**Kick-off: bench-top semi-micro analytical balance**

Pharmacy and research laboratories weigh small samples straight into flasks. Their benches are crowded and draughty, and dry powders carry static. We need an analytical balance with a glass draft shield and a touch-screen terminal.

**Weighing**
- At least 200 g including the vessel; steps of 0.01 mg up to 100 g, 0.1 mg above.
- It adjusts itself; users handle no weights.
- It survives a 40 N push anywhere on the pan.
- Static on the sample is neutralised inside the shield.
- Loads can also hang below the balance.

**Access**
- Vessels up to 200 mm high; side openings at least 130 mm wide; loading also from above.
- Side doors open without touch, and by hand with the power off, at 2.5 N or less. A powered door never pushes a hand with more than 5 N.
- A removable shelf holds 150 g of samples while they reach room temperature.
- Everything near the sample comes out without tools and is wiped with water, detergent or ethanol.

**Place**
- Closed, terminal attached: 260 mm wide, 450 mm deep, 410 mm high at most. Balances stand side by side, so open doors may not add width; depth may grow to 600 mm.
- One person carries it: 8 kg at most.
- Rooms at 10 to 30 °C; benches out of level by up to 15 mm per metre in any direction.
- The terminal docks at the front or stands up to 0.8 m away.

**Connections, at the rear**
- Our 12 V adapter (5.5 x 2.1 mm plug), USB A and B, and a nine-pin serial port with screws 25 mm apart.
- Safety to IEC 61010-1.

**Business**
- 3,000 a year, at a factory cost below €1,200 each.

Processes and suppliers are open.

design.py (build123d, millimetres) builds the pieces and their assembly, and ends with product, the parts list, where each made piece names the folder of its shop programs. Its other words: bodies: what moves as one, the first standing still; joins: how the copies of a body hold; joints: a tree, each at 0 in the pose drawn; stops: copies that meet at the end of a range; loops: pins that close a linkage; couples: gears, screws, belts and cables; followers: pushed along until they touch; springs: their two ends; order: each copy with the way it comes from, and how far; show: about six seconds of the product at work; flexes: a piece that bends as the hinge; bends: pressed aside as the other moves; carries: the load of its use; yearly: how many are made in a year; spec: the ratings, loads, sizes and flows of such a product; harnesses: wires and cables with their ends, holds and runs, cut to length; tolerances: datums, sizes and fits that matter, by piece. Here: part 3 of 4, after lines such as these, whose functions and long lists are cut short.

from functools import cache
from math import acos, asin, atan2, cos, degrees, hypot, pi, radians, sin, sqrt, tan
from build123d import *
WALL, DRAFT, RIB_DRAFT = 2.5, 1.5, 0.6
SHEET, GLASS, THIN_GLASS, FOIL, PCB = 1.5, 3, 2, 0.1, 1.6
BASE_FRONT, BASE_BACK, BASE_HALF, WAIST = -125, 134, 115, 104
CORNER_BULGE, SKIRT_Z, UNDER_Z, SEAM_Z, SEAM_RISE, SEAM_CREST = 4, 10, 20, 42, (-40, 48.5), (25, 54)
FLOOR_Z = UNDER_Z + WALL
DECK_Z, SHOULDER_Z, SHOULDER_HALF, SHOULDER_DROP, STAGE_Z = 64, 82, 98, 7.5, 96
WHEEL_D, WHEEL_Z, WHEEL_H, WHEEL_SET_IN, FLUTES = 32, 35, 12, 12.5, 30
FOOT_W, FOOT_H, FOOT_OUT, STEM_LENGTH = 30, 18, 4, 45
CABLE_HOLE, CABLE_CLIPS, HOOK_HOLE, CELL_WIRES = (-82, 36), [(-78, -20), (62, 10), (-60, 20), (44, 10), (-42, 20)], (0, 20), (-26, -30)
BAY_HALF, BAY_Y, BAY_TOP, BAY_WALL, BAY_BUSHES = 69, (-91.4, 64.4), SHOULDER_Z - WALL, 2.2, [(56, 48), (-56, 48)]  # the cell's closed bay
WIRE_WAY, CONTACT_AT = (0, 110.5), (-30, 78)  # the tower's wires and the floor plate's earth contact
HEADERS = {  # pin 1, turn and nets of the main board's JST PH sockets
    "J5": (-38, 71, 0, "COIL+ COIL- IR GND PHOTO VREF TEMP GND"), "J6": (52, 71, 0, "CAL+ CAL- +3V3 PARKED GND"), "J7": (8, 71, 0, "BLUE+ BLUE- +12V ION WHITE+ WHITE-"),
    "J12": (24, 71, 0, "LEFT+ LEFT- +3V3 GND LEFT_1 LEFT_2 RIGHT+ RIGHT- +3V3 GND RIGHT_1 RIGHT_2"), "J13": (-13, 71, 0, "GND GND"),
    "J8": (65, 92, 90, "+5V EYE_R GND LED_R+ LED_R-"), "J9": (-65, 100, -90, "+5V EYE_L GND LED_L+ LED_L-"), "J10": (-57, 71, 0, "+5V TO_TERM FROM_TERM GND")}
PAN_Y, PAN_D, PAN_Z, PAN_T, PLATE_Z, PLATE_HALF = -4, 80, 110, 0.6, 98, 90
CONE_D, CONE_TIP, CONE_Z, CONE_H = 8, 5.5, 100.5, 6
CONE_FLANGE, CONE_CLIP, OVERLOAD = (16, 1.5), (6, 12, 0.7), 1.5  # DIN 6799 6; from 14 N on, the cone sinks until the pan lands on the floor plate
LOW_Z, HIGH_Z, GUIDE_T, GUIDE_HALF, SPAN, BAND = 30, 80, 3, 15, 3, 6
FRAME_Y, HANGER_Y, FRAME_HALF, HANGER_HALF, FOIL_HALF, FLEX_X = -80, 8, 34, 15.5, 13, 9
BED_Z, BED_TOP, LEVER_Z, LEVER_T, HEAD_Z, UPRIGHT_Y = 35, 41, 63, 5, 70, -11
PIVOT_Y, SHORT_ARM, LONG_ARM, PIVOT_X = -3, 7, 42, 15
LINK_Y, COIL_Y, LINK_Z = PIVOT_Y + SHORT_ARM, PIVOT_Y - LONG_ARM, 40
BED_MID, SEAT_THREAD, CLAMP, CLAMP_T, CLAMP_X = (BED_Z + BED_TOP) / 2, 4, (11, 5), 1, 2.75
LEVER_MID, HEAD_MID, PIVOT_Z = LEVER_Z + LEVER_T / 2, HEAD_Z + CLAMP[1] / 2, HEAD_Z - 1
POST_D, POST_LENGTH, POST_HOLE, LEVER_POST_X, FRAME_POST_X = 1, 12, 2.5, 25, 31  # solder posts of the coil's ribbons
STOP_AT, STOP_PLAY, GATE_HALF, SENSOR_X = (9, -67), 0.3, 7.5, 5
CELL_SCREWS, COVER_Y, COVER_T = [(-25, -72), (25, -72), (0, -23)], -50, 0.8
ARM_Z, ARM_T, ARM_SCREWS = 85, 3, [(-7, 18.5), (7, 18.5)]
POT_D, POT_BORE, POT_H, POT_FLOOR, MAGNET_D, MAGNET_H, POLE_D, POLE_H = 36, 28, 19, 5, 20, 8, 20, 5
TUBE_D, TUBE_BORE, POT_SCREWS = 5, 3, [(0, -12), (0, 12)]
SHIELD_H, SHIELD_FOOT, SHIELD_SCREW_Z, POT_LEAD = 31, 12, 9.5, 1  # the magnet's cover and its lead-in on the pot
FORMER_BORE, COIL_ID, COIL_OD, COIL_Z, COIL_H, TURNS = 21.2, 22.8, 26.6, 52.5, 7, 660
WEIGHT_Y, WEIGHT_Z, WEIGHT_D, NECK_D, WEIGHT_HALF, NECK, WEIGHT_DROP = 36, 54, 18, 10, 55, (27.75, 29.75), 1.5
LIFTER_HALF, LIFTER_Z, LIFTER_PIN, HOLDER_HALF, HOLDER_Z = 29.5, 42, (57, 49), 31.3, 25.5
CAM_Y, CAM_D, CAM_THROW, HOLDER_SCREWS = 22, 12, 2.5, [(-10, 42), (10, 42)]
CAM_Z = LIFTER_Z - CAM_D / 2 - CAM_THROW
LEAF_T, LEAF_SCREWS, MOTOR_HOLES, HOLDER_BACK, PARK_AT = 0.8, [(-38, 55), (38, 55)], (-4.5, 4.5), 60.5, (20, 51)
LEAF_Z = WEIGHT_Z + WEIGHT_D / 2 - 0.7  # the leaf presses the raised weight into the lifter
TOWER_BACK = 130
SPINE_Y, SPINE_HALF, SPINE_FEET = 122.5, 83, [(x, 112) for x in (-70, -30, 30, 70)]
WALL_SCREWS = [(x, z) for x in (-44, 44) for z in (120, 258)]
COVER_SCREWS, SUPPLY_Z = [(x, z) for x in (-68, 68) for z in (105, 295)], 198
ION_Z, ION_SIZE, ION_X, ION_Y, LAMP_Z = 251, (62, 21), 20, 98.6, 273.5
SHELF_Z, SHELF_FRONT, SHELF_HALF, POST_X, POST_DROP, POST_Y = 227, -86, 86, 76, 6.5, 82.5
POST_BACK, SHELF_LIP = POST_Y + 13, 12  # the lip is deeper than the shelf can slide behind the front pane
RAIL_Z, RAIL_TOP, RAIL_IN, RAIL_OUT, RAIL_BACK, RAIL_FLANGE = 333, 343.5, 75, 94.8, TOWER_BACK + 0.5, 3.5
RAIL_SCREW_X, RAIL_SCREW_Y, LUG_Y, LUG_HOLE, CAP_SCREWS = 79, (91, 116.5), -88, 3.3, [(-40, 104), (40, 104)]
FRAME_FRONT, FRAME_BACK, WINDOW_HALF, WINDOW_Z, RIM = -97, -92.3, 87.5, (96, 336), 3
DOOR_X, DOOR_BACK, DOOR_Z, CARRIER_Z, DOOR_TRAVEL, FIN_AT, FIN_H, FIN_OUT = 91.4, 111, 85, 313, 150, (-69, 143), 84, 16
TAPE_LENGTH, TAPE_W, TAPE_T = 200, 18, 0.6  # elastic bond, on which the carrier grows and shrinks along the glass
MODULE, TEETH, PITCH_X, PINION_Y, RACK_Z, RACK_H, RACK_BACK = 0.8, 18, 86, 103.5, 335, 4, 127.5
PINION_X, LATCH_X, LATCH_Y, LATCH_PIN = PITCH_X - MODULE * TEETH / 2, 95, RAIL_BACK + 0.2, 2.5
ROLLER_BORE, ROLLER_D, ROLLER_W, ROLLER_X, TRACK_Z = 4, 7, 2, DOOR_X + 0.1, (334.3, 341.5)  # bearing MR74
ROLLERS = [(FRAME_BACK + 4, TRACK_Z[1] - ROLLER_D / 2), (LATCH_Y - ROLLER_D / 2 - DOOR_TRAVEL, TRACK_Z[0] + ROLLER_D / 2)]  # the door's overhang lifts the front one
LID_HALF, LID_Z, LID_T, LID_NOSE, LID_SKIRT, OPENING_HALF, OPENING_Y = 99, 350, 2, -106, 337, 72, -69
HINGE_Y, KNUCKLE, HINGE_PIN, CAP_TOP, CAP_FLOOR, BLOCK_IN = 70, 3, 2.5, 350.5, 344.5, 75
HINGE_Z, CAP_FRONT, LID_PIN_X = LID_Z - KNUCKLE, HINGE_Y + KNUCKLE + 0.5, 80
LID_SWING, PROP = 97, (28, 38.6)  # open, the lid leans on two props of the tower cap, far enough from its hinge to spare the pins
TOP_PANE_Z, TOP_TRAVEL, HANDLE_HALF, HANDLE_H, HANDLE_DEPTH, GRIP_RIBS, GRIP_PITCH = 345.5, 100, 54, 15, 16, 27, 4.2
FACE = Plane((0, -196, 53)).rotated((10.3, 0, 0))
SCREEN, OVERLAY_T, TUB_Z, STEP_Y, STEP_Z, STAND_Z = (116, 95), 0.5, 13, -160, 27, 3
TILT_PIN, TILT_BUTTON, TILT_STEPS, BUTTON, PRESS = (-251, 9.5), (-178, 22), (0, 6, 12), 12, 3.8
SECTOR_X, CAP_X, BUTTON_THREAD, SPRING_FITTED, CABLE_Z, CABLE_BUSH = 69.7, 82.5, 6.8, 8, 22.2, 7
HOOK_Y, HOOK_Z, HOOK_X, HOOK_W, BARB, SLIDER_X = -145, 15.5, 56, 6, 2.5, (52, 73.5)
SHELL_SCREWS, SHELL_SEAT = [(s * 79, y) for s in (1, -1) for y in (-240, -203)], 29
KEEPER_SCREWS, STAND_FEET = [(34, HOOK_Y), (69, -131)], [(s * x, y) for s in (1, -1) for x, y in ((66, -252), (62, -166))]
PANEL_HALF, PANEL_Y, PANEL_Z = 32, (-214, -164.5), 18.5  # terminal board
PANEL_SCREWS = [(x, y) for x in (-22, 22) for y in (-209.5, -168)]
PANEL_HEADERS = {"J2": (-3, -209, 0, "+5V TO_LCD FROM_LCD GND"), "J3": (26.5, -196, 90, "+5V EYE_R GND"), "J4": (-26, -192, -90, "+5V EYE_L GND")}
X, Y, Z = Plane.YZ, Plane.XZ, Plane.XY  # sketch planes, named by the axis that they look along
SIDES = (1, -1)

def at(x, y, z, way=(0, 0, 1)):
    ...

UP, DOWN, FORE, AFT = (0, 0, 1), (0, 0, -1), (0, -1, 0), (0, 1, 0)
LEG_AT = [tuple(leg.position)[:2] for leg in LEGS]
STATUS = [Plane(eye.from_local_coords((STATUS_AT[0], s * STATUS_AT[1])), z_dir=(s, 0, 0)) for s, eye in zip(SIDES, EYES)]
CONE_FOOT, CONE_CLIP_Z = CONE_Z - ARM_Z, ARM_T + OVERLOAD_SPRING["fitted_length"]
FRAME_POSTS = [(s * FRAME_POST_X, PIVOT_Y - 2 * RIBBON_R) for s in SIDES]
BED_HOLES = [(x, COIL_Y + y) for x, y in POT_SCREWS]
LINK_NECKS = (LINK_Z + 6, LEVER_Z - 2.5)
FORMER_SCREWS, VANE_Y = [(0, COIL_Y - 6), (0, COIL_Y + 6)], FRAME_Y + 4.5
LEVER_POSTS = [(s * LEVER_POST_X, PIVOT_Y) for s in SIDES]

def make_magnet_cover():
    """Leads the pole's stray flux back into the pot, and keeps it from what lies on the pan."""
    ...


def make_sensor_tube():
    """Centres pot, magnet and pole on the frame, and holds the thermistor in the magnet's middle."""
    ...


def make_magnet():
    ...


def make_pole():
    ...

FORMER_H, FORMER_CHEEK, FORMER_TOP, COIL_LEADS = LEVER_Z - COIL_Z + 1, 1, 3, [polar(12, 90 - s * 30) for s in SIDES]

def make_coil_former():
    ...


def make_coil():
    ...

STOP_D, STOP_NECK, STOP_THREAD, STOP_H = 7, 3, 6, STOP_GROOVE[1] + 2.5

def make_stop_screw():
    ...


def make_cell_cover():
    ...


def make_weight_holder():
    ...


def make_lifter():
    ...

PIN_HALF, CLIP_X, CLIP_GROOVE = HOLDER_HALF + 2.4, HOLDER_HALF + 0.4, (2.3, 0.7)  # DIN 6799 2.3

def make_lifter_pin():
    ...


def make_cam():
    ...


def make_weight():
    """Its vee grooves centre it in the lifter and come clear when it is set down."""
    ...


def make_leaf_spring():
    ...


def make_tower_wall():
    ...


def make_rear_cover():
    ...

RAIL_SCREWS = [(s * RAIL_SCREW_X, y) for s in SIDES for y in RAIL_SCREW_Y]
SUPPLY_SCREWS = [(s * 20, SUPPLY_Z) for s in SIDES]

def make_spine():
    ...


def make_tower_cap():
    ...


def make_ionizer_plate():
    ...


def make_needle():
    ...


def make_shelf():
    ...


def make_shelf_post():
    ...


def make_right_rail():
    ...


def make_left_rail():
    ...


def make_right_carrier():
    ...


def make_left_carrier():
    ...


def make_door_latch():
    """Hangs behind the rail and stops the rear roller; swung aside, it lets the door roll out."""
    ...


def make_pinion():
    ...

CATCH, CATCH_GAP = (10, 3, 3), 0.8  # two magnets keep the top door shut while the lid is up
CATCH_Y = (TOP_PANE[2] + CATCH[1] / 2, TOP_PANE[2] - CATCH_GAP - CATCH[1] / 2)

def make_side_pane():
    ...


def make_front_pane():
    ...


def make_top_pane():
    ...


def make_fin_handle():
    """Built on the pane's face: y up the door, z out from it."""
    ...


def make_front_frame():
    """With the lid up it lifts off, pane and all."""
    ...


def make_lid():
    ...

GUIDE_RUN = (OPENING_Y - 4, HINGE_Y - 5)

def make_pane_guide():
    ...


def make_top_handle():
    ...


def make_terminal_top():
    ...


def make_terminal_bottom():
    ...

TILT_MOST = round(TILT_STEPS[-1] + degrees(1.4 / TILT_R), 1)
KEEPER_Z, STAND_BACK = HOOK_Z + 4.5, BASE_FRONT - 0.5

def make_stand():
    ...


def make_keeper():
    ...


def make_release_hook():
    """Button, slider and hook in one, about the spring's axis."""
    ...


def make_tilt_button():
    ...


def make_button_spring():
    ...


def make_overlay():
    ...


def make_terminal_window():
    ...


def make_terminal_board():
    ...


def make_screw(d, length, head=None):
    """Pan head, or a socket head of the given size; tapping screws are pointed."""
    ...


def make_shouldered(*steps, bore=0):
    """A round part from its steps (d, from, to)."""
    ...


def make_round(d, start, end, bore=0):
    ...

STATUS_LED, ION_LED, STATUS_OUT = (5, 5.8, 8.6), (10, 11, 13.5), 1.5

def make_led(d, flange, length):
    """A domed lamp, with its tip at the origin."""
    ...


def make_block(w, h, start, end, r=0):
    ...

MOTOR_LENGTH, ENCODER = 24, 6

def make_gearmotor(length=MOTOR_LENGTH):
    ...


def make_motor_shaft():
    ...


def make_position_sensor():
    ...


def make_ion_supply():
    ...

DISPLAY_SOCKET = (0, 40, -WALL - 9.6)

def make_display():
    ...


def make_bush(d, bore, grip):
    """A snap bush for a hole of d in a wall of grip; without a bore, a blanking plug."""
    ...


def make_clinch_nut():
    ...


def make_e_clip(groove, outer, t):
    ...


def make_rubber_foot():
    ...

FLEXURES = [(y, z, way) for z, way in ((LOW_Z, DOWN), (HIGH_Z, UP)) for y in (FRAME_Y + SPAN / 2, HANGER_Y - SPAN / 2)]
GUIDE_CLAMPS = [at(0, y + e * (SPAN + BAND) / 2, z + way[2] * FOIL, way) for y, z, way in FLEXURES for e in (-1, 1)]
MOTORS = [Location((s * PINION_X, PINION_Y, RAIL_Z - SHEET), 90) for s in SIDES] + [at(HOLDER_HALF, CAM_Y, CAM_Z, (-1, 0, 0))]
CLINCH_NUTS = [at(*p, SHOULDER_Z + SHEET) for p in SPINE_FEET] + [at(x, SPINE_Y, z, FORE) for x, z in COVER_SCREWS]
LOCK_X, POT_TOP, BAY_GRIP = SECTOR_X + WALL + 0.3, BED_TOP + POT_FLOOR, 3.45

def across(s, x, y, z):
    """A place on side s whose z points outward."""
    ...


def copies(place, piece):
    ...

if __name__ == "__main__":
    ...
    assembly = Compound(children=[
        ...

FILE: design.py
        *[at(*p, BED_Z, DOWN) * make_screw(3, 10) for p in BED_HOLES],  # Pot screw
        Pos(0, COIL_Y, BED_TOP) * make_magnet_cover(),  # Magnet cover-1
        *[across(s, POT_D / 2 + SHEET, COIL_Y, BED_TOP + SHIELD_SCREW_Z) * make_screw(3, 5) for s in SIDES],  # Magnet cover screw
        Pos(0, COIL_Y, BED_Z) * make_sensor_tube(),  # Sensor tube-1
        Pos(0, COIL_Y, POT_TOP) * make_magnet(),  # Magnet-1
        Pos(0, COIL_Y, POT_TOP + MAGNET_H) * make_pole(),  # Pole-1
        Pos(0, COIL_Y, COIL_Z - FORMER_CHEEK) * make_coil_former(),  # Coil former-1
        Pos(0, COIL_Y, COIL_Z) * make_coil(),  # Coil-1
        *[Pos(*p, LEVER_Z + LEVER_T) * make_screw(2, 8) for p in FORMER_SCREWS],  # Former screw
        Pos(*STOP_AT, BED_TOP) * make_stop_screw(),  # Stop screw-1
        at(0, FRAME_Y, LEVER_MID, AFT) * make_position_sensor(),  # Position sensor-1
        *[at(s * SENSOR_X, FRAME_Y - BAND, LEVER_MID, FORE) * make_screw(2, 10) for s in SIDES],  # Sensor screw
        Pos(0, COIL_Y, BED_Z) * make_round(TUBE_BORE - 0.1, 0, 16),  # Temperature sensor-1
        make_cell_cover(),  # Cell cover-1
        *[across(s, FRAME_HALF + COVER_T, COVER_Y, BED_MID) * make_screw(3, 6) for s in SIDES],  # Cell cover screw
        make_weight_holder(),  # Weight holder-1
        *[Pos(*p, HOLDER_Z + SHEET) * make_screw(3, 6) for p in HOLDER_SCREWS],  # Holder screw
        make_lifter(),  # Lifter-1
        across(1, 0, *LIFTER_PIN) * make_lifter_pin(),  # Lifter pin-1
        *copies([across(s, CLIP_X + 0.05, *LIFTER_PIN) for s in SIDES], make_e_clip(CLIP_GROOVE[0], 6, 0.6)),  # Pin clip
        across(1, HOLDER_HALF - 9.8, CAM_Y, CAM_Z) * make_cam(),  # Cam-1
        across(1, HOLDER_HALF, *PARK_AT) * make_block(8, 6, 0, 4),  # Park sensor-1
        across(1, 0, WEIGHT_Y, WEIGHT_Z) * make_weight(),  # Calibration weight-1
        Pos(0, 0, LEAF_Z) * make_leaf_spring(),  # Leaf spring-1
        *[Pos(*p, LEAF_Z + LEAF_T) * make_screw(3, 5) for p in LEAF_SCREWS],  # Leaf screw
        *[at(*p, LEAF_Z - SHEET, DOWN) * make_clinch_nut() for p in LEAF_SCREWS],  # Hardened clinch nut
        *copies(CLINCH_NUTS, make_clinch_nut()),  # Clinch nut
        *copies(MOTORS[:2], make_gearmotor(MOTOR_LENGTH + ENCODER)),  # Gearmotor
        *copies([Pos(m.position) for m in MOTORS[:2]], make_motor_shaft()),  # Motor shaft
        MOTORS[2] * make_gearmotor(),  # Cam gearmotor-1
        MOTORS[2] * make_motor_shaft(),  # Cam motor shaft-1
        *[m * Pos(x, 0, SHEET) * make_screw(1.6, 3) for m in MOTORS for x in MOTOR_HOLES],  # Motor screw
        make_tower_wall(),  # Tower wall-1
        make_spine(),  # Spine-1
        *[at(*p, SHOULDER_Z - WALL, DOWN) * make_screw(3, 6) for p in SPINE_FEET],  # Spine screw
        *[at(x, SPINE_Y + SHEET, z, AFT) * make_screw(2.9, 13) for x, z in WALL_SCREWS],  # Wall screw
        make_rear_cover(),  # Rear cover-1
        *[at(x, TOWER_BACK - 0.5, z, AFT) * make_screw(3, 10) for x, z in COVER_SCREWS],  # Rear screw
        make_tower_cap(),  # Tower cap-1
        *[at(*p, RAIL_Z - SHEET, DOWN) * make_screw(2.9, 9.5) for p in CAP_SCREWS],  # Cap screw
        Pos(0, ION_Y, ION_Z) * make_ionizer_plate(),  # Ionizer plate-1
        *copies([at(s * ION_X, ION_Y + 9, ION_Z, FORE) for s in SIDES], make_needle()),  # Needle
        at(0, ION_Y + WALL + 0.3, ION_Z, FORE) * make_led(*ION_LED),  # Ionizer light-1
        at(0, SPINE_Y, SUPPLY_Z, FORE) * make_ion_supply(),  # Ion supply-1
        *[at(x, SPINE_Y + SHEET, z, AFT) * make_screw(3, 6) for x, z in SUPPLY_SCREWS],  # Supply screw
        at(0, 100, LAMP_Z, FORE) * make_block(8.9, 2.9, 0, 8, 1.4),  # Chamber light-1
        Pos(0, 0, SHELF_Z) * make_shelf(),  # Shelf-1
        *copies([at(s * POST_X, POST_Y, SHELF_Z - POST_DROP, FORE) for s in SIDES], make_shelf_post()),  # Shelf post
        *[at(s * POST_X, POST_BACK, SHELF_Z - POST_DROP, AFT) * make_screw(4, 20) for s in SIDES],  # Post screw
        make_right_rail(),  # Right rail-1
        make_left_rail(),  # Left rail-1
        *[at(*p, RAIL_Z - SHEET, DOWN) * make_screw(3, 5) for p in RAIL_SCREWS],  # Rail screw
        *[at(s * RAIL_SCREW_X, LUG_Y, RAIL_Z, DOWN) * make_screw(3, 10) for s in SIDES],  # Frame screw
        *[at(s * LATCH_X, LATCH_Y + SHEET, HINGE_Z, FORE) * make_door_latch() for s in SIDES],  # Door latch
        *[at(s * LATCH_X, LATCH_Y + SHEET + 0.1, HINGE_Z, AFT) * make_shouldered((4.6, 0, 1.5), (LATCH_PIN, -6, 0)) for s in SIDES],  # Latch pin
        *[across(s, ROLLER_X, *p) * make_round(ROLLER_BORE + 0.9, 0, ROLLER_W, ROLLER_BORE) for s in SIDES for p in ROLLERS],  # Roller hub
        *[across(s, ROLLER_X, *p) * make_round(ROLLER_D, 0, ROLLER_W, ROLLER_BORE + 0.94) for s in SIDES for p in ROLLERS],  # Roller
        make_right_carrier(),  # Right carrier-1
        make_left_carrier(),  # Left carrier-1
        *copies([Pos(s * PINION_X, PINION_Y, RACK_Z + 0.3) for s in SIDES], make_pinion()),  # Pinion
        *copies([X.offset(x).location for x in (DOOR_X, -DOOR_X - GLASS)], make_side_pane()),  # Side pane
        *[across(s, DOOR_X, (FRAME_BACK + DOOR_BACK) / 2, CARRIER_Z + TAPE_W / 2) * make_block(TAPE_LENGTH, TAPE_W, -TAPE_T, 0) for s in SIDES],  # Door tape
        *copies([across(s, DOOR_X + GLASS, *FIN_AT) for s in SIDES], make_fin_handle()),  # Fin handle
        make_front_frame(),  # Front frame-1
        Y.offset(-FRAME_FRONT - THIN_GLASS - 0.1).location * make_front_pane(),  # Front pane-1
        make_lid(),  # Lid-1
        *[across(s, LID_PIN_X, HINGE_Y, HINGE_Z) * make_round(HINGE_PIN, 0, 16) for s in SIDES],  # Lid pin
        *copies([Location((s * (BLOCK_IN - 0.2), sum(GUIDE_RUN) / 2, TOP_PANE_Z - 1.5), 90 - 90 * s) for s in SIDES], make_pane_guide()),  # Pane guide
        Pos(0, 0, TOP_PANE_Z) * make_top_pane(),  # Top pane-1
        Pos(0, OPENING_Y, TOP_PANE_Z + THIN_GLASS) * make_top_handle(),  # Top handle-1
        *[Pos(0, y, TOP_PANE_Z) * make_block(*CATCH[:2], -CATCH[2], 0) for y in CATCH_Y],  # Door magnet
        make_stand(),  # Stand-1
        *copies([Pos(*p, STAND_Z) for p in STAND_FEET], make_rubber_foot()),  # Rubber foot
        *copies([Location((0, HOOK_Y, HOOK_Z), (0, a, 0)) for a in (0, 180)], make_release_hook()),  # Release hook
        *copies([Pos(0, 0, KEEPER_Z), Location((0, 0, KEEPER_Z + 1), (0, 180, 0))], make_keeper()),  # Keeper
        *[Pos(s * x, y, KEEPER_Z + 1) * make_screw(2.9, 9.5) for s in SIDES for x, y in KEEPER_SCREWS],  # Keeper screw
        *copies([across(s, x - SPRING_FITTED, *p) for x, p in ((SLIDER_X[0], (HOOK_Y, HOOK_Z)), (CAP_X, TILT_BUTTON)) for s in SIDES], make_button_spring()),  # Button spring
        make_terminal_bottom(),  # Terminal bottom-1
        at(0, STEP_Y, CABLE_Z, FORE) * make_bush(CABLE_BUSH, 3.9, WALL + 0.35),  # Terminal bush-1
        *[across(s, 86.6, *TILT_PIN) * make_round(3, 0, 10) for s in SIDES],  # Tilt pin
        *copies([across(s, CAP_X, *TILT_BUTTON) for s in SIDES], make_tilt_button()),  # Tilt button
        *[across(-s, -LOCK_X, *TILT_BUTTON) * make_screw(3, 16, (5.5, 3)) for s in SIDES],  # Lock pin
        Pos(0, 0, PANEL_Z) * make_terminal_board(),  # Terminal board-1
        *[Pos(*p, PANEL_Z + PCB) * make_screw(2.2, 6.5) for p in PANEL_SCREWS],  # Terminal board screw
        make_terminal_top(),  # Terminal top-1
        *[at(*p, SHELL_SEAT - WALL, DOWN) * make_screw(2.9, 9.5) for p in SHELL_SCREWS],  # Shell screw
        FACE.location * make_display(),  # Display-1
        FACE.location * Pos(0, 0, -OVERLAY_T) * make_overlay(),  # Overlay-1
        *copies([FACE.location * Pos(0, 0, -OVERLAY_T), FACE.location * Rot(0, 180, 0)], make_terminal_window()),  # Terminal window
        *[FACE.location * Pos(s * 73, 21, -WALL) * make_block(10, 19, -5, 0) for s in SIDES],  # Terminal sensor
    ])


WHITE, RED, BLACK, GREY, STEEL = "#ececef plastic", "#d3202a plastic", "#151517 plastic", "#cfd1d6 plastic", "stainless steel"
ALLOY, PROFILE, DIE_CAST, INOX, ACETAL, GLAZING = "aluminium 5052-H32", "aluminium 6061-T6", "aluminium A380", "stainless steel 304", "acetal (POM)", "soda-lime glass"

MADE = {
    ("ABS", WHITE): "Top housing, Deck cover, Tower wall, Rear cover, Ionizer plate, Front frame, Fin handle, Top handle, Pane guide, Terminal top, Right carrier, Left carrier",
    ("ABS", GREY): "Terminal bottom, Stand",
    ("ABS", RED): "Foot, Thumbwheel, Tilt button",
    (ACETAL, RED): "Release hook",
    (ACETAL, WHITE): "Pinion, Cam",
    ("PC", BLACK): "Side window, Terminal window",  # of the black grade that passes infrared
    ("PET", "#dcdcd8 plastic"): "Overlay",
    (DIE_CAST, "#c6c8cd paint"): "Bottom housing",
    (DIE_CAST, "#ececef paint"): "Lid, Tower cap",
    (DIE_CAST, "#b4b7bd paint"): "Floor plate, Wind ring",
    (PROFILE, "aluminium"): "Cell frame, Hanger, Lever, Guide arm, Pan arm, Coil former",
    ("aluminium 6063-T6", "aluminium"): "Right rail, Left rail",
    (ALLOY, "aluminium"): "Cell cover",
    (INOX, STEEL): "Pan, Pan hub, Weight holder, Lifter, Keeper, Guide clamp, Foil clamp, Overload spring",
    ("stainless steel 303", STEEL): "Pan cone, Stop screw, Needle, Shelf post, Lifter pin",
    ("stainless steel 316", STEEL): "Calibration weight",
    ("stainless spring steel 301", STEEL): "Leaf spring",
    ("spring steel", "steel"): "Button spring, Trim spring",
    ("brass C360", "brass"): "Sensor tube",
    ("brass C260", "brass"): "Door latch",
    ("phosphor bronze", "copper"): "Coil ribbon",
    ("galvanised steel DX51D", "zinc steel"): "Spine, Thrust plate, Magnet cover",
    ("free-cutting steel 11SMnPb30", "nickel"): "Magnet pot, Pole",
    ("beryllium copper", "copper"): "Guide flexure, Pivot flexure, Link",
    ("magnet SmCo", "steel"): "Magnet",
    ("copper winding", "copper"): "Coil",
    (GLAZING, "clear"): "Side pane, Front pane, Top pane",
    (GLAZING, "#d8dcdc frosted"): "Shelf",
    ("FR4", "green plastic"): "Main board, Terminal board",
}
STANDARD = {
    "ISO4017 M6x45": "Foot stem", "ISO4762 M3x16": "Lock pin", "ISO2338 4x30": "Guard pin",
    "TAPPING 2.9x13": "Case screw, Wall screw", "TAPPING 2.9x9.5": "Deck screw, Cap screw, Keeper screw, Shell screw", "TAPPING 2.2x6.5": "Terminal board screw",
    "ISO7045 M1.6x3": "Motor screw", "ISO7045 M2x4": "Flexure screw", "ISO7045 M2x8": "Former screw", "ISO7045 M2x10": "Sensor screw",
    "ISO7045 M3x5": "Rail screw, Leaf screw, Magnet cover screw", "ISO7045 M3x6": "Board screw, Cell cover screw, Holder screw, Spine screw, Supply screw", "ISO7045 M3x8": "Arm screw, Thrust screw",
    "ISO7045 M3x10": "Rear screw, Pot screw, Frame screw", "ISO7045 M3x25": "Trim screw", "ISO7045 M4x8": "Cell screw", "ISO7045 M4x20": "Post screw",
    "CLINCH M3": "Clinch nut, Hardened clinch nut", "DIN6799 2.3": "Pin clip", "DIN6799 6": "Cone clip", "FOOT 10x3": "Rubber foot",
}
GEARMOTOR = "spur gearmotor 12 mm with Hall encoder, 30:1, 450 rpm, 6 V 0.6 W, back-drive torque 7.5 N mm, breakaway 10 N mm"  # stalls at 4 N on the door; the encoder also counts what a hand moves
CAM_MOTOR, BEARING = "spur gearmotor 12 mm, 298:1, 45 rpm, 6 V 0.6 W", "stainless ball bearing MR74, 4 x 7 x 2"
UNITS = {
    "Gearmotor": (GEARMOTOR, "steel", "steel", 10), "Motor shaft": (GEARMOTOR, "steel", "steel", 1),
    "Cam gearmotor": (CAM_MOTOR, "steel", "steel", 9), "Cam motor shaft": (CAM_MOTOR, "steel", "steel", 1),
    "Roller": (BEARING, STEEL, "stainless steel 440C", 0.15), "Roller hub": (BEARING, STEEL, "stainless steel 440C", 0.1),
    "Wave washer": ("wave spring washer 11 x 15 x 0.12, free height 1, 7 N at 0.5", STEEL, "stainless spring steel 301", 0.08),
    "Door tape": ("double-sided structural acrylic foam tape 200 x 18 x 0.6", WHITE, "foam", 1.5),
    "Park sensor": ("reflective optical switch with leads, 3.3 V 0.03 W", BLACK, "PC", 0.5),
    "Earth contact": ("spring contact probe 3 x 12 with solder tail, 0.5 N", "gold", "brass", 0.4),
    "Solder post": ("tinned nail-head solder pin 1 x 12", "tin", "brass", 0.08), "Post bush": ("PTFE press-in bush, 5 long, for a 2.5 hole and a 1 mm pin", WHITE, "PTFE", 0.06),
    "Bubble level": ("circular bubble level 13 x 8", "#22262a plastic", "acrylic", 1),
    "Side sensor": ("infrared reflex sensor with leads, 5 V 0.05 W", BLACK, "PC", 2),
    "Terminal sensor": ("flat infrared reflex sensor with leads, 5 V 0.05 W", BLACK, "PC", 2),
    "Status light": ("green LED lamp 5 mm, 10 mA", "#8f9a94 plastic", "PC", 0.3),
    "Ionizer light": ("blue LED lamp 10 mm, 10 mA", "#2f6fd0 plastic", "PC", 1),
    "Chamber light": ("white LED bar 9 x 3 with leads, 10 mA", "#55575c plastic", "PC", 0.5),
    "Position sensor": ("slotted optical position sensor in an aluminium body, infrared LED and split photodiode", "black anodised aluminium", "aluminium", 2.5),
    "Temperature sensor": ("thermistor probe 10 k, 2.9 x 16, with leads", BLACK, "epoxy", 0.2),
    "Ion supply": ("potted bipolar ionizer module, 12 V 1 W, output limited to 50 uA", BLACK, "ABS", 35),
    "Display": ("5.7 inch VGA display module with resistive touch panel and controller, 5 V 2 W", "#3a3d45 plastic", "glass", 170),
    "Blanking plug": ("snap-in blanking plug 14", BLACK, "PA6", 1), "Cable bush": ("snap-in strain-relief bush 12 for a 4 mm cable", BLACK, "PA6", 0.5),
    "Tilt pin": ("grooved pin ISO 8745 3 x 10", STEEL, INOX, 0.6), "Lid pin": ("grooved pin ISO 8745 2.5 x 16", STEEL, INOX, 0.6),
    "Latch pin": ("round head grooved pin ISO 8746 2.5 x 6", STEEL, INOX, 0.4), "Terminal bush": ("snap-in strain-relief bush 7 for a 4 mm cable", BLACK, "PA6", 0.3),
    "Door magnet": ("block magnet NdFeB N42 10 x 3 x 3", "nickel", "magnet NdFeB", 0.7), "Wire bush": ("snap-in cable bush 6", BLACK, "PA6", 0.2),
    "Bay bush": ("snap-in cable bush 6, short", BLACK, "PA6", 0.2), "Cable clip": ("adhesive cable clip for a 4 mm cable", BLACK, "PA6", 0.5),
}


def thread(d, pitch, start, end):
    return {"male": False, "d": d, "pitch": pitch, "from": start, "to": end}


pieces = {name: {"folder": name.lower().replace(" ", "_"), "material": material, "finish": finish} for (material, finish), names in MADE.items() for name in names.split(", ")}
pieces |= {name: {"bought": size} for size, names in STANDARD.items() for name in names.split(", ")}
pieces |= {name: dict(zip(("bought", "finish", "material", "grams"), unit)) for name, unit in UNITS.items()}
for name in ("Guide flexure", "Pivot flexure", "Link", "Coil ribbon", "Leaf spring"):
    pieces[name]["flexible"] = True
pieces["Gearmotor"]["threads"] = pieces["Cam gearmotor"]["threads"] = [thread(1.6, 0.35, [x, 0, 0], [x, 0, -2.5]) for x in MOTOR_HOLES]
pieces["Position sensor"]["threads"] = [thread(2, 0.4, [s * SENSOR_X, 0, 0], [s * SENSOR_X, 0, 5]) for s in SIDES]
pieces["Ion supply"]["threads"] = [thread(3, 0.5, [x, 0, 0], [x, 0, 6]) for x, _ in SUPPLY_SCREWS]
pieces["Former screw"] |= {"material": "brass", "finish": "brass"}  # steel would be drawn to the magnet
pieces["Hardened clinch nut"] |= {"material": "stainless steel 17-4PH", "finish": STEEL}  # the hardened kind for stainless sheet
pieces["Stop screw"]["threads"] = [thread(4, 0.7, [0, 0, -1.5], [0, 0, -STOP_THREAD]) | {"male": True}]
pieces["Cell frame"]["threads"] = [thread(4, 0.7, [*STOP_AT, BED_TOP], [*STOP_AT, BED_Z])]


def named(name, *numbers):
    return [f"{name}-{n}" for n in numbers or [1]]


def upto(name, count):
    return named(name, *range(1, count + 1))


def bars(*numbers):
    """Clamp bars, counted through both kinds."""
    return [f"Guide clamp-{n}" if n <= len(GUIDE_CLAMPS) else f"Foil clamp-{n - len(GUIDE_CLAMPS)}" for n in numbers]


def bar_screws(*numbers):
    return [f"Flexure screw-{2 * n - k}" for n in numbers for k in (1, 0)]


def clamps(*numbers):
    return bars(*numbers) + bar_screws(*numbers)


def put(what, way=UP, travel=30, **more):
    return {"put": what if isinstance(what, list) else [what], "from": way, "travel": travel, **more}


def clamped(way, *numbers):
    return [put(names(*numbers), way, 25) for names in (bars, bar_screws)]


def pair(name, travel=25, inward=1, first=1):
    """The right and the left copy, each from its own side."""
    return [put(f"{name}-{first + k}", (s * inward, 0, 0), travel) for k, s in enumerate(SIDES)]


def group(name, *steps):
    return {"group": name, "steps": list(steps)}


def joint(name, kind, on, moves, place, axis, span=None, **more):
    return {"name": name, "type": kind, "on": on, "moves": moves, "at": place, "axis": axis, **({"range": span} if span else {}), **more}


RIGHT, LEFT, HANDS = (1, 0, 0), (-1, 0, 0), list(enumerate(zip(("right", "left"), SIDES), 1))
LEVER_SWING = round(degrees(STOP_PLAY / (PIVOT_Y - STOP_AT[1] + 2)), 3)
GUIDE_SWING = round(LEVER_SWING * SHORT_ARM / (HANGER_Y - FRAME_Y - SPAN), 3)
LIFTER_SWING = round(degrees(2 * CAM_THROW / (LIFTER_PIN[0] - CAM_Y)), 1)
PINION_TURN, FRONT_LIFT = degrees(DOOR_TRAVEL / (MODULE * TEETH / 2)), LID_Z - SHOULDER_Z + 10

bodies = {
    "base": [],
    "lower guide": ["Guide arm-1", *clamps(2, 3)],
    "upper guide": ["Guide arm-2", *clamps(6, 7)],
    "hanger": ["Hanger-1", "Pan arm-1", "Overload spring-1", *upto("Arm screw", 2), *named("Guide flexure", 2, 4), *clamps(4, 8, 14)],
    "cone": ["Pan cone-1", "Cone clip-1"],
    "lever": ["Lever-1", "Coil former-1", "Coil-1", *upto("Former screw", 2), *upto("Post bush", 2), *upto("Solder post", 2), *clamps(11, 12, 13)],
    "link": ["Link-1"],
    "pan": ["Pan-1", "Pan hub-1"],
    "cam": ["Cam-1", "Cam motor shaft-1"], "lifter": ["Lifter-1"], "weight": ["Calibration weight-1"],
    "front": ["Front frame-1", "Front pane-1"], "shelf": ["Shelf-1"],
    "lid": ["Lid-1", *upto("Pane guide", 2), "Door magnet-2"], "top door": ["Top pane-1", "Top handle-1", "Door magnet-1"],
    "stand": ["Stand-1", *upto("Rubber foot", 4), *upto("Keeper", 2), *upto("Keeper screw", 4), *upto("Tilt pin", 2), *upto("Button spring", 2)],
    "terminal": ["Terminal bottom-1", "Terminal top-1", "Terminal board-1", "Terminal bush-1", "Display-1", "Overlay-1", *upto("Terminal window", 2), *upto("Terminal sensor", 2),
                 *upto("Terminal board screw", 4), *upto("Shell screw", 4), *named("Button spring", 3, 4)],
}
joints = [
    joint("lever", "hinge", "base", "lever", (0, PIVOT_Y, PIVOT_Z), RIGHT, [-LEVER_SWING, LEVER_SWING], flexes="Pivot flexure-1", holds_by="load"),
    joint("link", "hinge", "lever", "link", (0, LINK_Y, LINK_NECKS[1]), RIGHT, [-LEVER_SWING, LEVER_SWING], flexes="Link-1"),
    joint("lower guide", "hinge", "base", "lower guide", (0, *FLEXURES[0][:2]), RIGHT, [-GUIDE_SWING, GUIDE_SWING], flexes="Guide flexure-1"),
    joint("hanger", "hinge", "lower guide", "hanger", (0, *FLEXURES[1][:2]), RIGHT, [-GUIDE_SWING, GUIDE_SWING], flexes="Guide flexure-2"),
    joint("upper guide", "hinge", "base", "upper guide", (0, *FLEXURES[2][:2]), RIGHT, [-GUIDE_SWING, GUIDE_SWING], flexes="Guide flexure-3"),
    joint("overload", "slide", "hanger", "cone", (0, PAN_Y, ARM_Z), DOWN, [0, OVERLOAD]),
    joint("pan", "slide", "cone", "pan", (0, PAN_Y, CONE_Z), UP, [0, 20], comes_out=True),
    joint("cam", "hinge", "base", "cam", (24, CAM_Y, CAM_Z), RIGHT, holds_by=["Cam gearmotor-1", "Cam motor shaft-1"]),  # the park sensor sees the lifter rise; the gears' friction holds it at dead centre
    joint("lifter", "hinge", "base", "lifter", (0, *LIFTER_PIN), RIGHT, [0, LIFTER_SWING]),
    joint("weight", "slide", "base", "weight", (0, WEIGHT_Y, WEIGHT_Z), UP, [-WEIGHT_DROP, 0]),
    joint("lid", "hinge", "base", "lid", (0, HINGE_Y, HINGE_Z), LEFT, [0, LID_SWING], holds_by="hand", lifts_off=True),  # open, it leans on the cap, past upright
    joint("front", "slide", "base", "front", (0, LUG_Y, RAIL_Z), UP, [0, FRONT_LIFT], comes_out=True, holds_by="hand", after={"lid": LID_SWING}),
    joint("shelf", "slide", "base", "shelf", (0, POST_Y, SHELF_Z), FORE, [-1, 30], comes_out=True, after={"lid": LID_SWING, "front": FRONT_LIFT}),
    joint("top door", "slide", "lid", "top door", (0, 0, TOP_PANE_Z), AFT, [0, TOP_TRAVEL], holds_by=upto("Door magnet", 2)),
    joint("undock", "slide", "base", "stand", (0, BASE_FRONT, HOOK_Z), FORE, [0, 20], comes_out=True, after={"right release": PRESS, "left release": PRESS}),
    joint("tilt", "hinge", "stand", "terminal", (0, *TILT_PIN), RIGHT, [0, TILT_MOST], holds_by=["Lock pin-1", "Stand-1"], after={"right lock": PRESS, "left lock": PRESS}),
]
stops = [*(("lever", s * LEVER_SWING, "Lever-1", "Stop screw-1") for s in SIDES), ("weight", -WEIGHT_DROP, "Calibration weight-1", "Hanger-1"),
         ("overload", 0, "Pan cone-1", "Pan arm-1"), ("overload", OVERLOAD, "Pan hub-1", "Floor plate-1"), ("front", 0, "Front frame-1", "Top housing-1"), ("shelf", -1, "Shelf-1", "Tower wall-1"),
         ("lid", 0, "Lid-1", "Front frame-1"), ("lid", LID_SWING, "Lid-1", "Tower cap-1"), ("top door", 0, "Top handle-1", "Lid-1"), ("top door", TOP_TRAVEL, "Top handle-1", "Lid-1"),
         ("tilt", 0, "Terminal bottom-1", "Stand-1"), ("tilt", TILT_MOST, "Lock pin-1", "Stand-1"), ("undock", 0, "Stand-1", "Bottom housing-1")]
couples, springs = [], [{"copy": "Overload spring-1", "from": ["hanger", (0, PAN_Y, ARM_Z + ARM_T)], "to": ["cone", (0, PAN_Y, ARM_Z + CONE_CLIP_Z)]}]
for k, (x, y) in enumerate(LEG_AT, 1):
    bodies |= {f"wheel {k}": [f"Thumbwheel-{k}"], f"foot {k}": [f"Foot-{k}", f"Foot stem-{k}"]}
    joints += [joint(f"wheel {k}", "hinge", "base", f"wheel {k}", (x, y, WHEEL_Z), UP, [-360 * (UNDER_Z - FOOT_H), 360 * FOOT_OUT], lifted=True),
               joint(f"foot {k}", "slide", "base", f"foot {k}", (x, y, FOOT_H), UP, [-FOOT_OUT, UNDER_Z - FOOT_H], lifted=True)]
    stops += [(f"foot {k}", -FOOT_OUT, f"Foot stem-{k}", f"Thumbwheel-{k}"), (f"foot {k}", UNDER_Z - FOOT_H, f"Foot-{k}", "Bottom housing-1")]
    couples += [{"follows": f"foot {k}", "drive": f"wheel {k}", "ratio": -1 / 360, "between": [f"Foot stem-{k}", f"Thumbwheel-{k}"]}]
for k, (side, s) in HANDS:
    carrier = f"{side.title()} carrier-1"
    bodies |= {f"{side} door": [carrier, f"Door tape-{k}", f"Side pane-{k}", f"Fin handle-{k}", *named("Roller hub", 2 * k - 1, 2 * k)], f"{side} latch": [f"Door latch-{k}"], f"{side} pinion": [f"Pinion-{k}", f"Motor shaft-{k}"],
               f"{side} release": [f"Release hook-{k}"], f"{side} lock": [f"Tilt button-{k}", f"Lock pin-{k}"]}
    joints += [joint(f"{side} door", "slide", "base", f"{side} door", (s * 90, PINION_Y, RACK_Z), AFT, [0, DOOR_TRAVEL]),
               joint(f"{side} latch", "hinge", "base", f"{side} latch", (s * LATCH_X, LATCH_Y, HINGE_Z), (0, -s, 0), holds_by="hand"),
               joint(f"{side} pinion", "hinge", "base", f"{side} pinion", (s * PINION_X, PINION_Y, RACK_Z), (0, 0, s)),
               joint(f"{side} release", "slide", "stand", f"{side} release", (s * SLIDER_X[1], HOOK_Y, HOOK_Z), (-s, 0, 0), [0, PRESS]),
               joint(f"{side} lock", "slide", "terminal", f"{side} lock", (s * CAP_X, *TILT_BUTTON), (-s, 0, 0), [0, PRESS])]
    stops += [(f"{side} door", 0, carrier, "Front frame-1"), (f"{side} door", DOOR_TRAVEL, f"Roller-{2 * k}", f"Door latch-{k}")]
    stops += [(f"{side} release", end, f"Release hook-{k}", "Stand-1") for end in (0, PRESS)]
    stops += [(f"{side} lock", 0, f"Lock pin-{k}", "Terminal bottom-1"), (f"{side} lock", PRESS, f"Tilt button-{k}", "Terminal bottom-1")]
    couples += [{"follows": f"{side} pinion", "drive": f"{side} door", "ratio": PINION_TURN / DOOR_TRAVEL, "between": [f"Pinion-{k}", carrier]}]  # either one drives the other
    springs += [{"copy": f"Coil ribbon-{k}", "from": ["base", (*FRAME_POSTS[k - 1], PIVOT_Z)], "to": ["lever", (*LEVER_POSTS[k - 1], PIVOT_Z)]}]
    for n, place in enumerate(ROLLERS, 2 * k - 1):
        bodies[f"roller {n}"] = [f"Roller-{n}"]
        joints += [joint(f"roller {n}", "hinge", f"{side} door", f"roller {n}", (s * (ROLLER_X + ROLLER_W / 2), *place), RIGHT)]
    for n, on, moves, x, place in ((k, "stand", f"{side} release", SLIDER_X[0], (HOOK_Y, HOOK_Z)), (k + 2, "terminal", f"{side} lock", CAP_X, TILT_BUTTON)):
        springs += [{"copy": f"Button spring-{n}", "from": [on, (s * (x - SPRING_FITTED), *place)], "to": [moves, (s * x, *place)]}]

glued = [("Bubble level-1", "Top housing-1"), ("Magnet-1", "Magnet pot-1"), ("Pole-1", "Magnet-1"), ("Coil-1", "Coil former-1"), ("Temperature sensor-1", "Sensor tube-1"),
         ("Sensor tube-1", "Magnet pot-1"), ("Park sensor-1", "Weight holder-1"), ("Earth contact-1", "Top housing-1"),
         ("Ionizer plate-1", "Tower wall-1"), ("Ionizer light-1", "Ionizer plate-1"), ("Chamber light-1", "Tower wall-1"), ("Front pane-1", "Front frame-1"),
         ("Top handle-1", "Top pane-1"), ("Door magnet-1", "Top pane-1"), ("Door magnet-2", "Lid-1"),
         ("Display-1", "Terminal top-1"), ("Overlay-1", "Terminal top-1")]
glued += [(f"Door tape-{k}", face) for k, (side, _) in HANDS for face in (f"Side pane-{k}", f"{side.title()} carrier-1")]
glued += [(f"Rubber foot-{k}", "Stand-1") for k in range(1, 5)] + [(clip, "Bottom housing-1") for clip in upto("Cable clip", 5)]
glued += [(f"Roller hub-{k}", carrier) for k, carrier in enumerate(2 * ["Right carrier-1"] + 2 * ["Left carrier-1"], 1)]
locked = [(f"Foot stem-{k}", f"Foot-{k}") for k in range(1, 5)] + [(f"Lock pin-{k}", f"Tilt button-{k}") for k in (1, 2)]  # threads with locking compound
locked += [("Stop screw-1", "Cell frame-1"), *((screw, "Position sensor-1") for screw in upto("Sensor screw", 2))]
locked += [(f"Motor screw-{k}", motor) for k, motor in enumerate(2 * ["Gearmotor-1"] + 2 * ["Gearmotor-2"] + 2 * ["Cam gearmotor-1"], 1)]
pressed = [("Cam-1", "Cam motor shaft-1")] + [(nut, "Weight holder-1") for nut in upto("Hardened clinch nut", 2)] + [(nut, "Spine-1") for nut in upto("Clinch nut", 8)]
pressed += [p for k in range(1, 5) for p in ((f"Solder post-{k}", f"Post bush-{k}"), (f"Post bush-{k}", "Lever-1" if k <= 2 else "Cell frame-1"))]
for k in (1, 2):
    glued += [(f"Needle-{k}", "Ionizer plate-1"), (f"Side window-{k}", "Top housing-1"), (f"Side sensor-{k}", f"Side window-{k}"), (f"Status light-{k}", "Top housing-1"), (f"Fin handle-{k}", f"Side pane-{k}"),
              (f"Pane guide-{k}", "Lid-1"), (f"Terminal window-{k}", "Terminal top-1"), (f"Terminal sensor-{k}", "Terminal top-1")]
    pressed += [(f"Pinion-{k}", f"Motor shaft-{k}"), (f"Lid pin-{k}", "Tower cap-1"), (f"Latch pin-{k}", "Tower cap-1"), (f"Guard pin-{k}", "Cell frame-1"), (f"Tilt pin-{k}", "Stand-1")]
joins = [[*p, "glue"] for p in glued + locked] + [[*p, "press"] for p in pressed] + [["Pan hub-1", "Pan-1", "weld"]]
joins += [["Floor plate-1", "Top housing-1", "rests"], ["Wind ring-1", "Floor plate-1", "rests"], ["Blanking plug-1", "Bottom housing-1", "snap"], ["Cable bush-1", "Bottom housing-1", "snap"]]
joins += [["Wire bush-1", "Cell frame-1", "snap"], *([clip, "Lifter pin-1", "snap"] for clip in upto("Pin clip", 2)), ["Cone clip-1", "Pan cone-1", "snap"]]
joins += [["Terminal bush-1", "Terminal bottom-1", "snap"], *([bush, "Bottom housing-1", "snap"] for bush in upto("Bay bush", 2))]
joins += [[f"Solder post-{k + 2}", f"Coil ribbon-{k}", "solder"] for k in (1, 2)]

hung = [step for k, (side, s) in HANDS for step in (
    group(side, put(f"Side pane-{k}"), put(f"Door tape-{k}", (-s, 0, 0)), put(f"{side.title()} carrier-1", (-s, 0, 0)), put(f"Fin handle-{k}", (s, 0, 0)),
          *(put([f"Roller hub-{n}", f"Roller-{n}"], (s, 0, 0)) for n in (2 * k - 1, 2 * k))), put(f"@{side}", AFT, 230))]
balance = [
    put("Bottom housing-1"), put(["Blanking plug-1", "Cable bush-1", *upto("Cable clip", 5)], DOWN, 20),
    put(upto("Foot", 4), DOWN), put(upto("Wave washer", 4)), put(upto("Thumbwheel", 4)), put(upto("Foot stem", 4), UP, 60), put(upto("Thrust plate", 4)), put(upto("Thrust screw", 8)),
    group("drive", put("Weight holder-1"), put(upto("Hardened clinch nut", 2), DOWN), put(["Cam gearmotor-1", "Cam motor shaft-1"], RIGHT), put(named("Motor screw", 5, 6), LEFT, 10), put("Cam-1", LEFT, 12), put("Park sensor-1", RIGHT),
          put("Lifter-1", UP, 40), put("Lifter pin-1", LEFT, 80), put(upto("Pin clip", 2), DOWN)),
    put("@drive", UP, 70), put(upto("Holder screw", 2), UP, 65),
    group("cell", put("Cell frame-1"), put("Wire bush-1", DOWN), put(upto("Guard pin", 2), AFT, 35), put(named("Post bush", 3, 4), UP, 15), put(named("Solder post", 3, 4), DOWN, 15),
          group("magnet", put("Magnet pot-1"), put("Sensor tube-1"), put("Magnet-1"), put("Pole-1"), put("Temperature sensor-1", DOWN)), put("@magnet", UP, 50), put(upto("Pot screw", 2), DOWN),
          put("Stop screw-1", UP, 50), put("Position sensor-1"), put(upto("Sensor screw", 2), FORE),
          group("coil", put("Coil former-1"), {"put": ["Coil-1"], "in_place": "wound"}), put("@coil", UP, 40),
          group("lever", put("Lever-1"), put(upto("Post bush", 2), DOWN), put(upto("Solder post", 2))), {"put": ["@lever"], "path": [(0, 10, 0), (0, 0, 30)]},
          put(upto("Former screw", 2)), put("Magnet cover-1", UP, 45), *pair("Magnet cover screw"), put("Pivot flexure-1"), *clamped(AFT, 9, 10, 11, 12), *pair("Coil ribbon"),
          group("hanger", put("Hanger-1"), put("Link-1", FORE), *clamped(FORE, 14)), put("@hanger", AFT), put(bars(13)), put(bar_screws(13), AFT, 25),
          put("Guide arm-1", DOWN), put(named("Guide flexure", 1, 2), DOWN), *clamped(DOWN, 1, 2, 3, 4),
          put("Guide arm-2"), put(named("Guide flexure", 3, 4)), *clamped(UP, 5, 6, 7, 8), put(upto("Trim spring", 2)), put(upto("Trim screw", 2)),
          group("arm", put("Pan arm-1"), put("Pan cone-1", DOWN), put("Overload spring-1"), put("Cone clip-1", FORE)), put("@arm"), put(upto("Arm screw", 2)),
          put("Cell cover-1", UP, 60), *pair("Cell cover screw")),
    put("@cell", UP, 70), put(upto("Cell screw", 3), DOWN), put("Calibration weight-1", UP, 50), put("Leaf spring-1"), put(upto("Leaf screw", 2)),
    put("Main board-1", UP, 50), put(upto("Bay bush", 2), AFT, 15), put(upto("Board screw", 6)),
    group("tower", put("Spine-1"), put(upto("Clinch nut", 4)), put(named("Clinch nut", 5, 6, 7, 8), FORE), put(["Gearmotor-1", "Motor shaft-1"], DOWN), put(["Gearmotor-2", "Motor shaft-2"], DOWN), put(upto("Motor screw", 4)),
          put("Right rail-1"), put("Left rail-1"), put(upto("Rail screw", 4), DOWN), *hung, put(upto("Pinion", 2)),
          group("cap", put("Tower cap-1"), *pair("Lid pin"), put(upto("Door latch", 2), AFT), put(upto("Latch pin", 2), AFT)), put("@cap"), put(upto("Cap screw", 2), DOWN),
          put("Ion supply-1", FORE), put(upto("Supply screw", 2), AFT),
          group("wall", put("Tower wall-1"), group("ionizer", put("Ionizer plate-1"), put(upto("Needle", 2), AFT), put("Ionizer light-1", AFT)), put("@ionizer", FORE), put("Chamber light-1", AFT, 40),
                put(upto("Shelf post", 2), FORE), put(upto("Post screw", 2), AFT, 40)),
          put("@wall", FORE, 230), put(upto("Wall screw", 4), AFT), put(upto("Frame screw", 2), DOWN)),
    group("upper", put("Top housing-1"), *pair("Side window"), *pair("Side sensor", 15, -1), *[put(f"Status light-{k}", tuple(-lamp.z_dir), 15) for k, lamp in enumerate(STATUS, 1)],
          put("Deck cover-1"), put(upto("Deck screw", 2), DOWN), put("Bubble level-1"), put("Earth contact-1", DOWN), put("@tower"), put(upto("Spine screw", 4), DOWN, 45)),
    put("@upper", UP, 80), put(upto("Case screw", 4), DOWN, 60), put("Rear cover-1", AFT), put(upto("Rear screw", 4), AFT),
    put("Floor plate-1", UP, 20), put("Wind ring-1"), group("pan", put("Pan-1"), put("Pan hub-1", DOWN)), put("@pan"), put("Shelf-1", FORE, 40),
    group("front", put("Front frame-1"), put("Front pane-1", FORE)), put("@front", UP, FRONT_LIFT),
    group("lid", put("Lid-1"), put("Door magnet-2", DOWN), group("top door", put("Top pane-1"), put("Top handle-1"), put("Door magnet-1", DOWN)), put("@top door", DOWN), put(upto("Pane guide", 2), DOWN)), put("@lid"),
]
terminal = [
    put("Stand-1"), put(upto("Rubber foot", 4), DOWN), put(upto("Release hook", 2)), put(upto("Button spring", 2)), put(upto("Keeper", 2)), put(upto("Keeper screw", 4)),
    put("Terminal bottom-1", UP, 50), put("Terminal bush-1", AFT, 15), *pair("Tilt pin"), *pair("Button spring", first=3), *pair("Tilt button"), *pair("Lock pin", 22, -1), put("Terminal board-1"), put(upto("Terminal board screw", 4)),
]
closing = [
    group("face", put("Terminal top-1"), put(["Display-1", *upto("Terminal sensor", 2)], DOWN), put("Overlay-1", tuple(FACE.z_dir)), put(upto("Terminal window", 2), tuple(FACE.z_dir))),
    put("@face", UP, 40), put(upto("Shell screw", 4), DOWN, 40),
]
order = [*terminal, group("balance", *balance), put("@balance", AFT, 30, aside={"Release hook-1": (-PRESS, 0, 0), "Release hook-2": (PRESS, 0, 0)}), *closing]

# ---------------------------------------------------------------- wiring

COLOURS = ["red", "black", "yellow", "blue", "orange", "brown", "white", "grey", "green", "violet"]


def lead(on, place, out, row=AFT, pitch=1.2, by="lead", **more):
    return {"on": on, "by": by, "at": tuple(place), "out": tuple(out), "row": tuple(row), "pitch": pitch, **more}


def tape(on, place, along, **more):
    return {"by": "tape", "on": on, "at": place, "along": along, **more}


def loom(name, after, refs, plugged, ends, holds, runs, size, amps, board="Main board-1"):
    """A harness from sockets of a board; their pins go in turn to the ends, given with their numbers of wires."""
    headers = HEADERS if board == "Main board-1" else PANEL_HEADERS
    contacts = [(net, f"{ref}.{k}") for ref in refs.split() for k, net in enumerate(headers[ref][3].split(), 1)]
    pins = [f"{end}.{k}" for end, (count, _) in ends.items() for k in range(1, count + 1)]
    plugs = {ref: {"board": board, "ref": ref, "after": plugged, "fitted_in_place": ref in ("J5", "J6"), "keyed": "labelled with its socket's number"} for ref in refs.split()}
    return {"name": name, "after": after, "ends": plugs | {end: words for end, (_, words) in ends.items()}, "holds": holds, "runs": runs,
            "wires": [[*contact, pin, f"{size} {COLOURS[k % len(COLOURS)]}", amps] for k, (contact, pin) in enumerate(zip(contacts, pins))]}


BOTTOM, LYING, ON_SPINE, CROSS_Y = "Bottom housing-1", FLOOR_Z + 1.8, SPINE_Y - 2.3, UPRIGHT_Y - BAND - 3
BAY_WAYS = [(x, BAY_Y[1] - 1, z) for x, z in BAY_BUSHES]
door_motor = lambda k, s: (6, lead(f"Gearmotor-{k}", (s * PINION_X, PINION_Y, RAIL_Z - SHEET - MOTOR_LENGTH - ENCODER), DOWN))
harnesses = [
    loom("Cell", "Former screw-1", "J5", "Board screw-1",
         {**{side: (1, lead(f"Solder post-{k + 2}", (x, y - POST_D / 2, HEAD_Z + BAND + 3.5), FORE, RIGHT, by="solder")) for (k, (side, _)), (x, y) in zip(HANDS, FRAME_POSTS)},
          "position": (4, lead("Position sensor-1", (-7.5, FRAME_Y + 4, LEVER_MID), LEFT, UP)), "heat": (2, lead("Temperature sensor-1", (0, COIL_Y, BED_Z), DOWN, pitch=0.8))},
         {"bed": tape("Cell frame-1", (-28, -60, BED_TOP + 1.5), AFT), "fork": {"at": (-27, -38, BED_TOP + 7), "along": AFT},
          "cross": tape("Cell frame-1", (20, CROSS_Y, BED_TOP + 0.5), LEFT), "crossed": tape("Cell frame-1", (-12, CROSS_Y, BED_TOP + 0.5), LEFT),
          "under": {"at": (-32, -20, LYING + 0.5), "along": AFT}, "floor": tape(BOTTOM, (-46, 0, LYING), AFT, after="@cell"), "rear": tape(BOTTOM, (-58, 28, LYING), AFT, after="@cell")},
         [["position", 45, "bed", 24, "fork", 32, (*CELL_WIRES, BED_MID), "under", 27, "floor", 32, "rear", 85, BAY_WAYS[1], "J5"], ["right", 54, (31, -22, 70), (30, -21, 48), "cross", 32, "crossed", 34, (-22, -40, 43), "fork"], ["left", 52, (-31, -22, 70), (-29, -27, 52), "fork"],
          ["heat", 52, (-3, COIL_Y, 26), (-14, -40, LYING), "under"]], "AWG30", 0.03),
    loom("Calibration", "Board screw-1", "J6", "Board screw-1",
         {"motor": (2, lead("Cam gearmotor-1", (HOLDER_HALF + MOTOR_LENGTH, CAM_Y, CAM_Z), RIGHT, AFT, 6, "solder")), "park": (3, lead("Park sensor-1", (HOLDER_HALF + 4, *PARK_AT), RIGHT))},
         {"fork": {"at": (62, 32, 38), "along": AFT}}, [["motor", 15, "fork", 55, BAY_WAYS[0], "J6"], ["park", 35, "fork"]], "AWG28", 0.1),
    loom("Tower", "Supply screw-1", "J7 J12", "@upper",
         {"blue": (2, lead("Ionizer light-1", (0, ION_Y + WALL + 0.3 + ION_LED[2], ION_Z), AFT, RIGHT, 2.5, "solder", after="@wall")), "ions": (2, lead("Ion supply-1", (0, SPINE_Y - 7, SUPPLY_Z - 13), DOWN, RIGHT)),
          "white": (2, lead("Chamber light-1", (0, 100, LAMP_Z), AFT, RIGHT, by="solder", after="@wall")), "left": door_motor(2, -1), "right": door_motor(1, 1)},
         {"split": {"at": (30, 80, 62), "along": UP}, "foot": tape("Spine-1", (0, ON_SPINE, 110), UP), "fork": {"at": (0, SPINE_Y - 4, 135), "along": UP},
          **{f"{side} {level}": tape("Spine-1", (s * 56, ON_SPINE + 0.5, z), UP) for _, (side, s) in HANDS for level, z in (("low", 180), ("high", 235))}},
         [["J7", 45, "split", 170, (50, 100, 68), (30, 118, 55), (5, 108, 58), (*WIRE_WAY, SHOULDER_Z), "foot", 26, "fork", 52, "ions"], ["J12", 40, "split"],
          *(["fork", 82, f"{side} low", 56, f"{side} high", 78, side] for _, (side, s) in HANDS),
          ["left high", 90, (-30, 118, 272), "blue"], ["right high", 100, (30, 116, 280), "white"]], "AWG28", 0.1),
    loom("Earth", "Spine screw-1", "J13", "@upper",
         {"floor": (1, lead("Earth contact-1", (*CONTACT_AT, STAGE_Z - 12), DOWN, by="solder")), "spine": (1, lead("Spine screw-2", (*SPINE_FEET[1], SHOULDER_Z - WALL), FORE, DOWN, by="ring M3"))},
         {"fork": {"at": (-32, 88, 68), "along": DOWN}}, [["J13", 170, (-25, 85, 55), (-45, 110, 52), (-50, 90, 58), "fork", 26, "floor"], ["fork", 24, "spine"]], "AWG26", 0.01),
    loom("Display", "Terminal board screw-1", "J2", "Terminal board screw-1", {"display": (4, lead("Display-1", FACE.from_local_coords(DISPLAY_SOCKET), -FACE.y_dir, RIGHT, 2, "JST PH 4", keyed="its lead is the only one that reaches"))}, {},
         [["J2", 100, (25, -185, 35), "display"]], "AWG26", 0.4, "Terminal board-1"),
    {"name": "Terminal cable", "after": "Board screw-1",  # two turns are stowed round the weigh-below hole; unclipped, they let the terminal stand 1 m away
     "holds": {"bush": {"by": "Cable bush-1", "at": (*CABLE_HOLE, UNDER_Z + 1.2), "along": DOWN},
               **{f"clip {k}": {"by": f"Cable clip-{k}", "at": (*p, UNDER_Z - 3.5), "along": FORE} for k, p in enumerate(CABLE_CLIPS, 1)},
               "grip": {"by": "Terminal bush-1", "at": (0, STEP_Y - 1.3, CABLE_Z), "along": FORE, "after": "@balance"}},
     "ends": {"base": {"board": "Main board-1", "ref": "J10", "fitted_in_place": True}, "terminal": {"board": "Terminal board-1", "ref": "J1", "out": AFT, "after": "@balance", "fitted_in_place": True}},
     "runs": [["base", 95, (-78, 68, 52), "bush", 68, "clip 1", 240, (-55, -68, 17), (-5, -82, 17), (45, -55, 17), "clip 2", 260, (48, 80, 17), (0, 108, 17), (-48, 80, 17),
               "clip 3", 225, (-48, -42, 17), (-8, -66, 17), (33, -42, 17), "clip 4", 195, (35, 65, 17), (0, 88, 17), (-34, 65, 17),
               "clip 5", 240, (-28, -15, 8), (22, -40, 4), (30, -70, 4), (6, -98, 8), (0, BASE_FRONT, 15), "grip", 20, "terminal"]],
     "cables": [{"kind": "4x0.14 cable", "d": 3.9, "from": "base", "to": "terminal",
                 "cores": [[net, str(k), str(k), COLOURS[k - 1], 0.5] for k, net in enumerate(HEADERS["J10"][3].split(), 1)]}]},
]
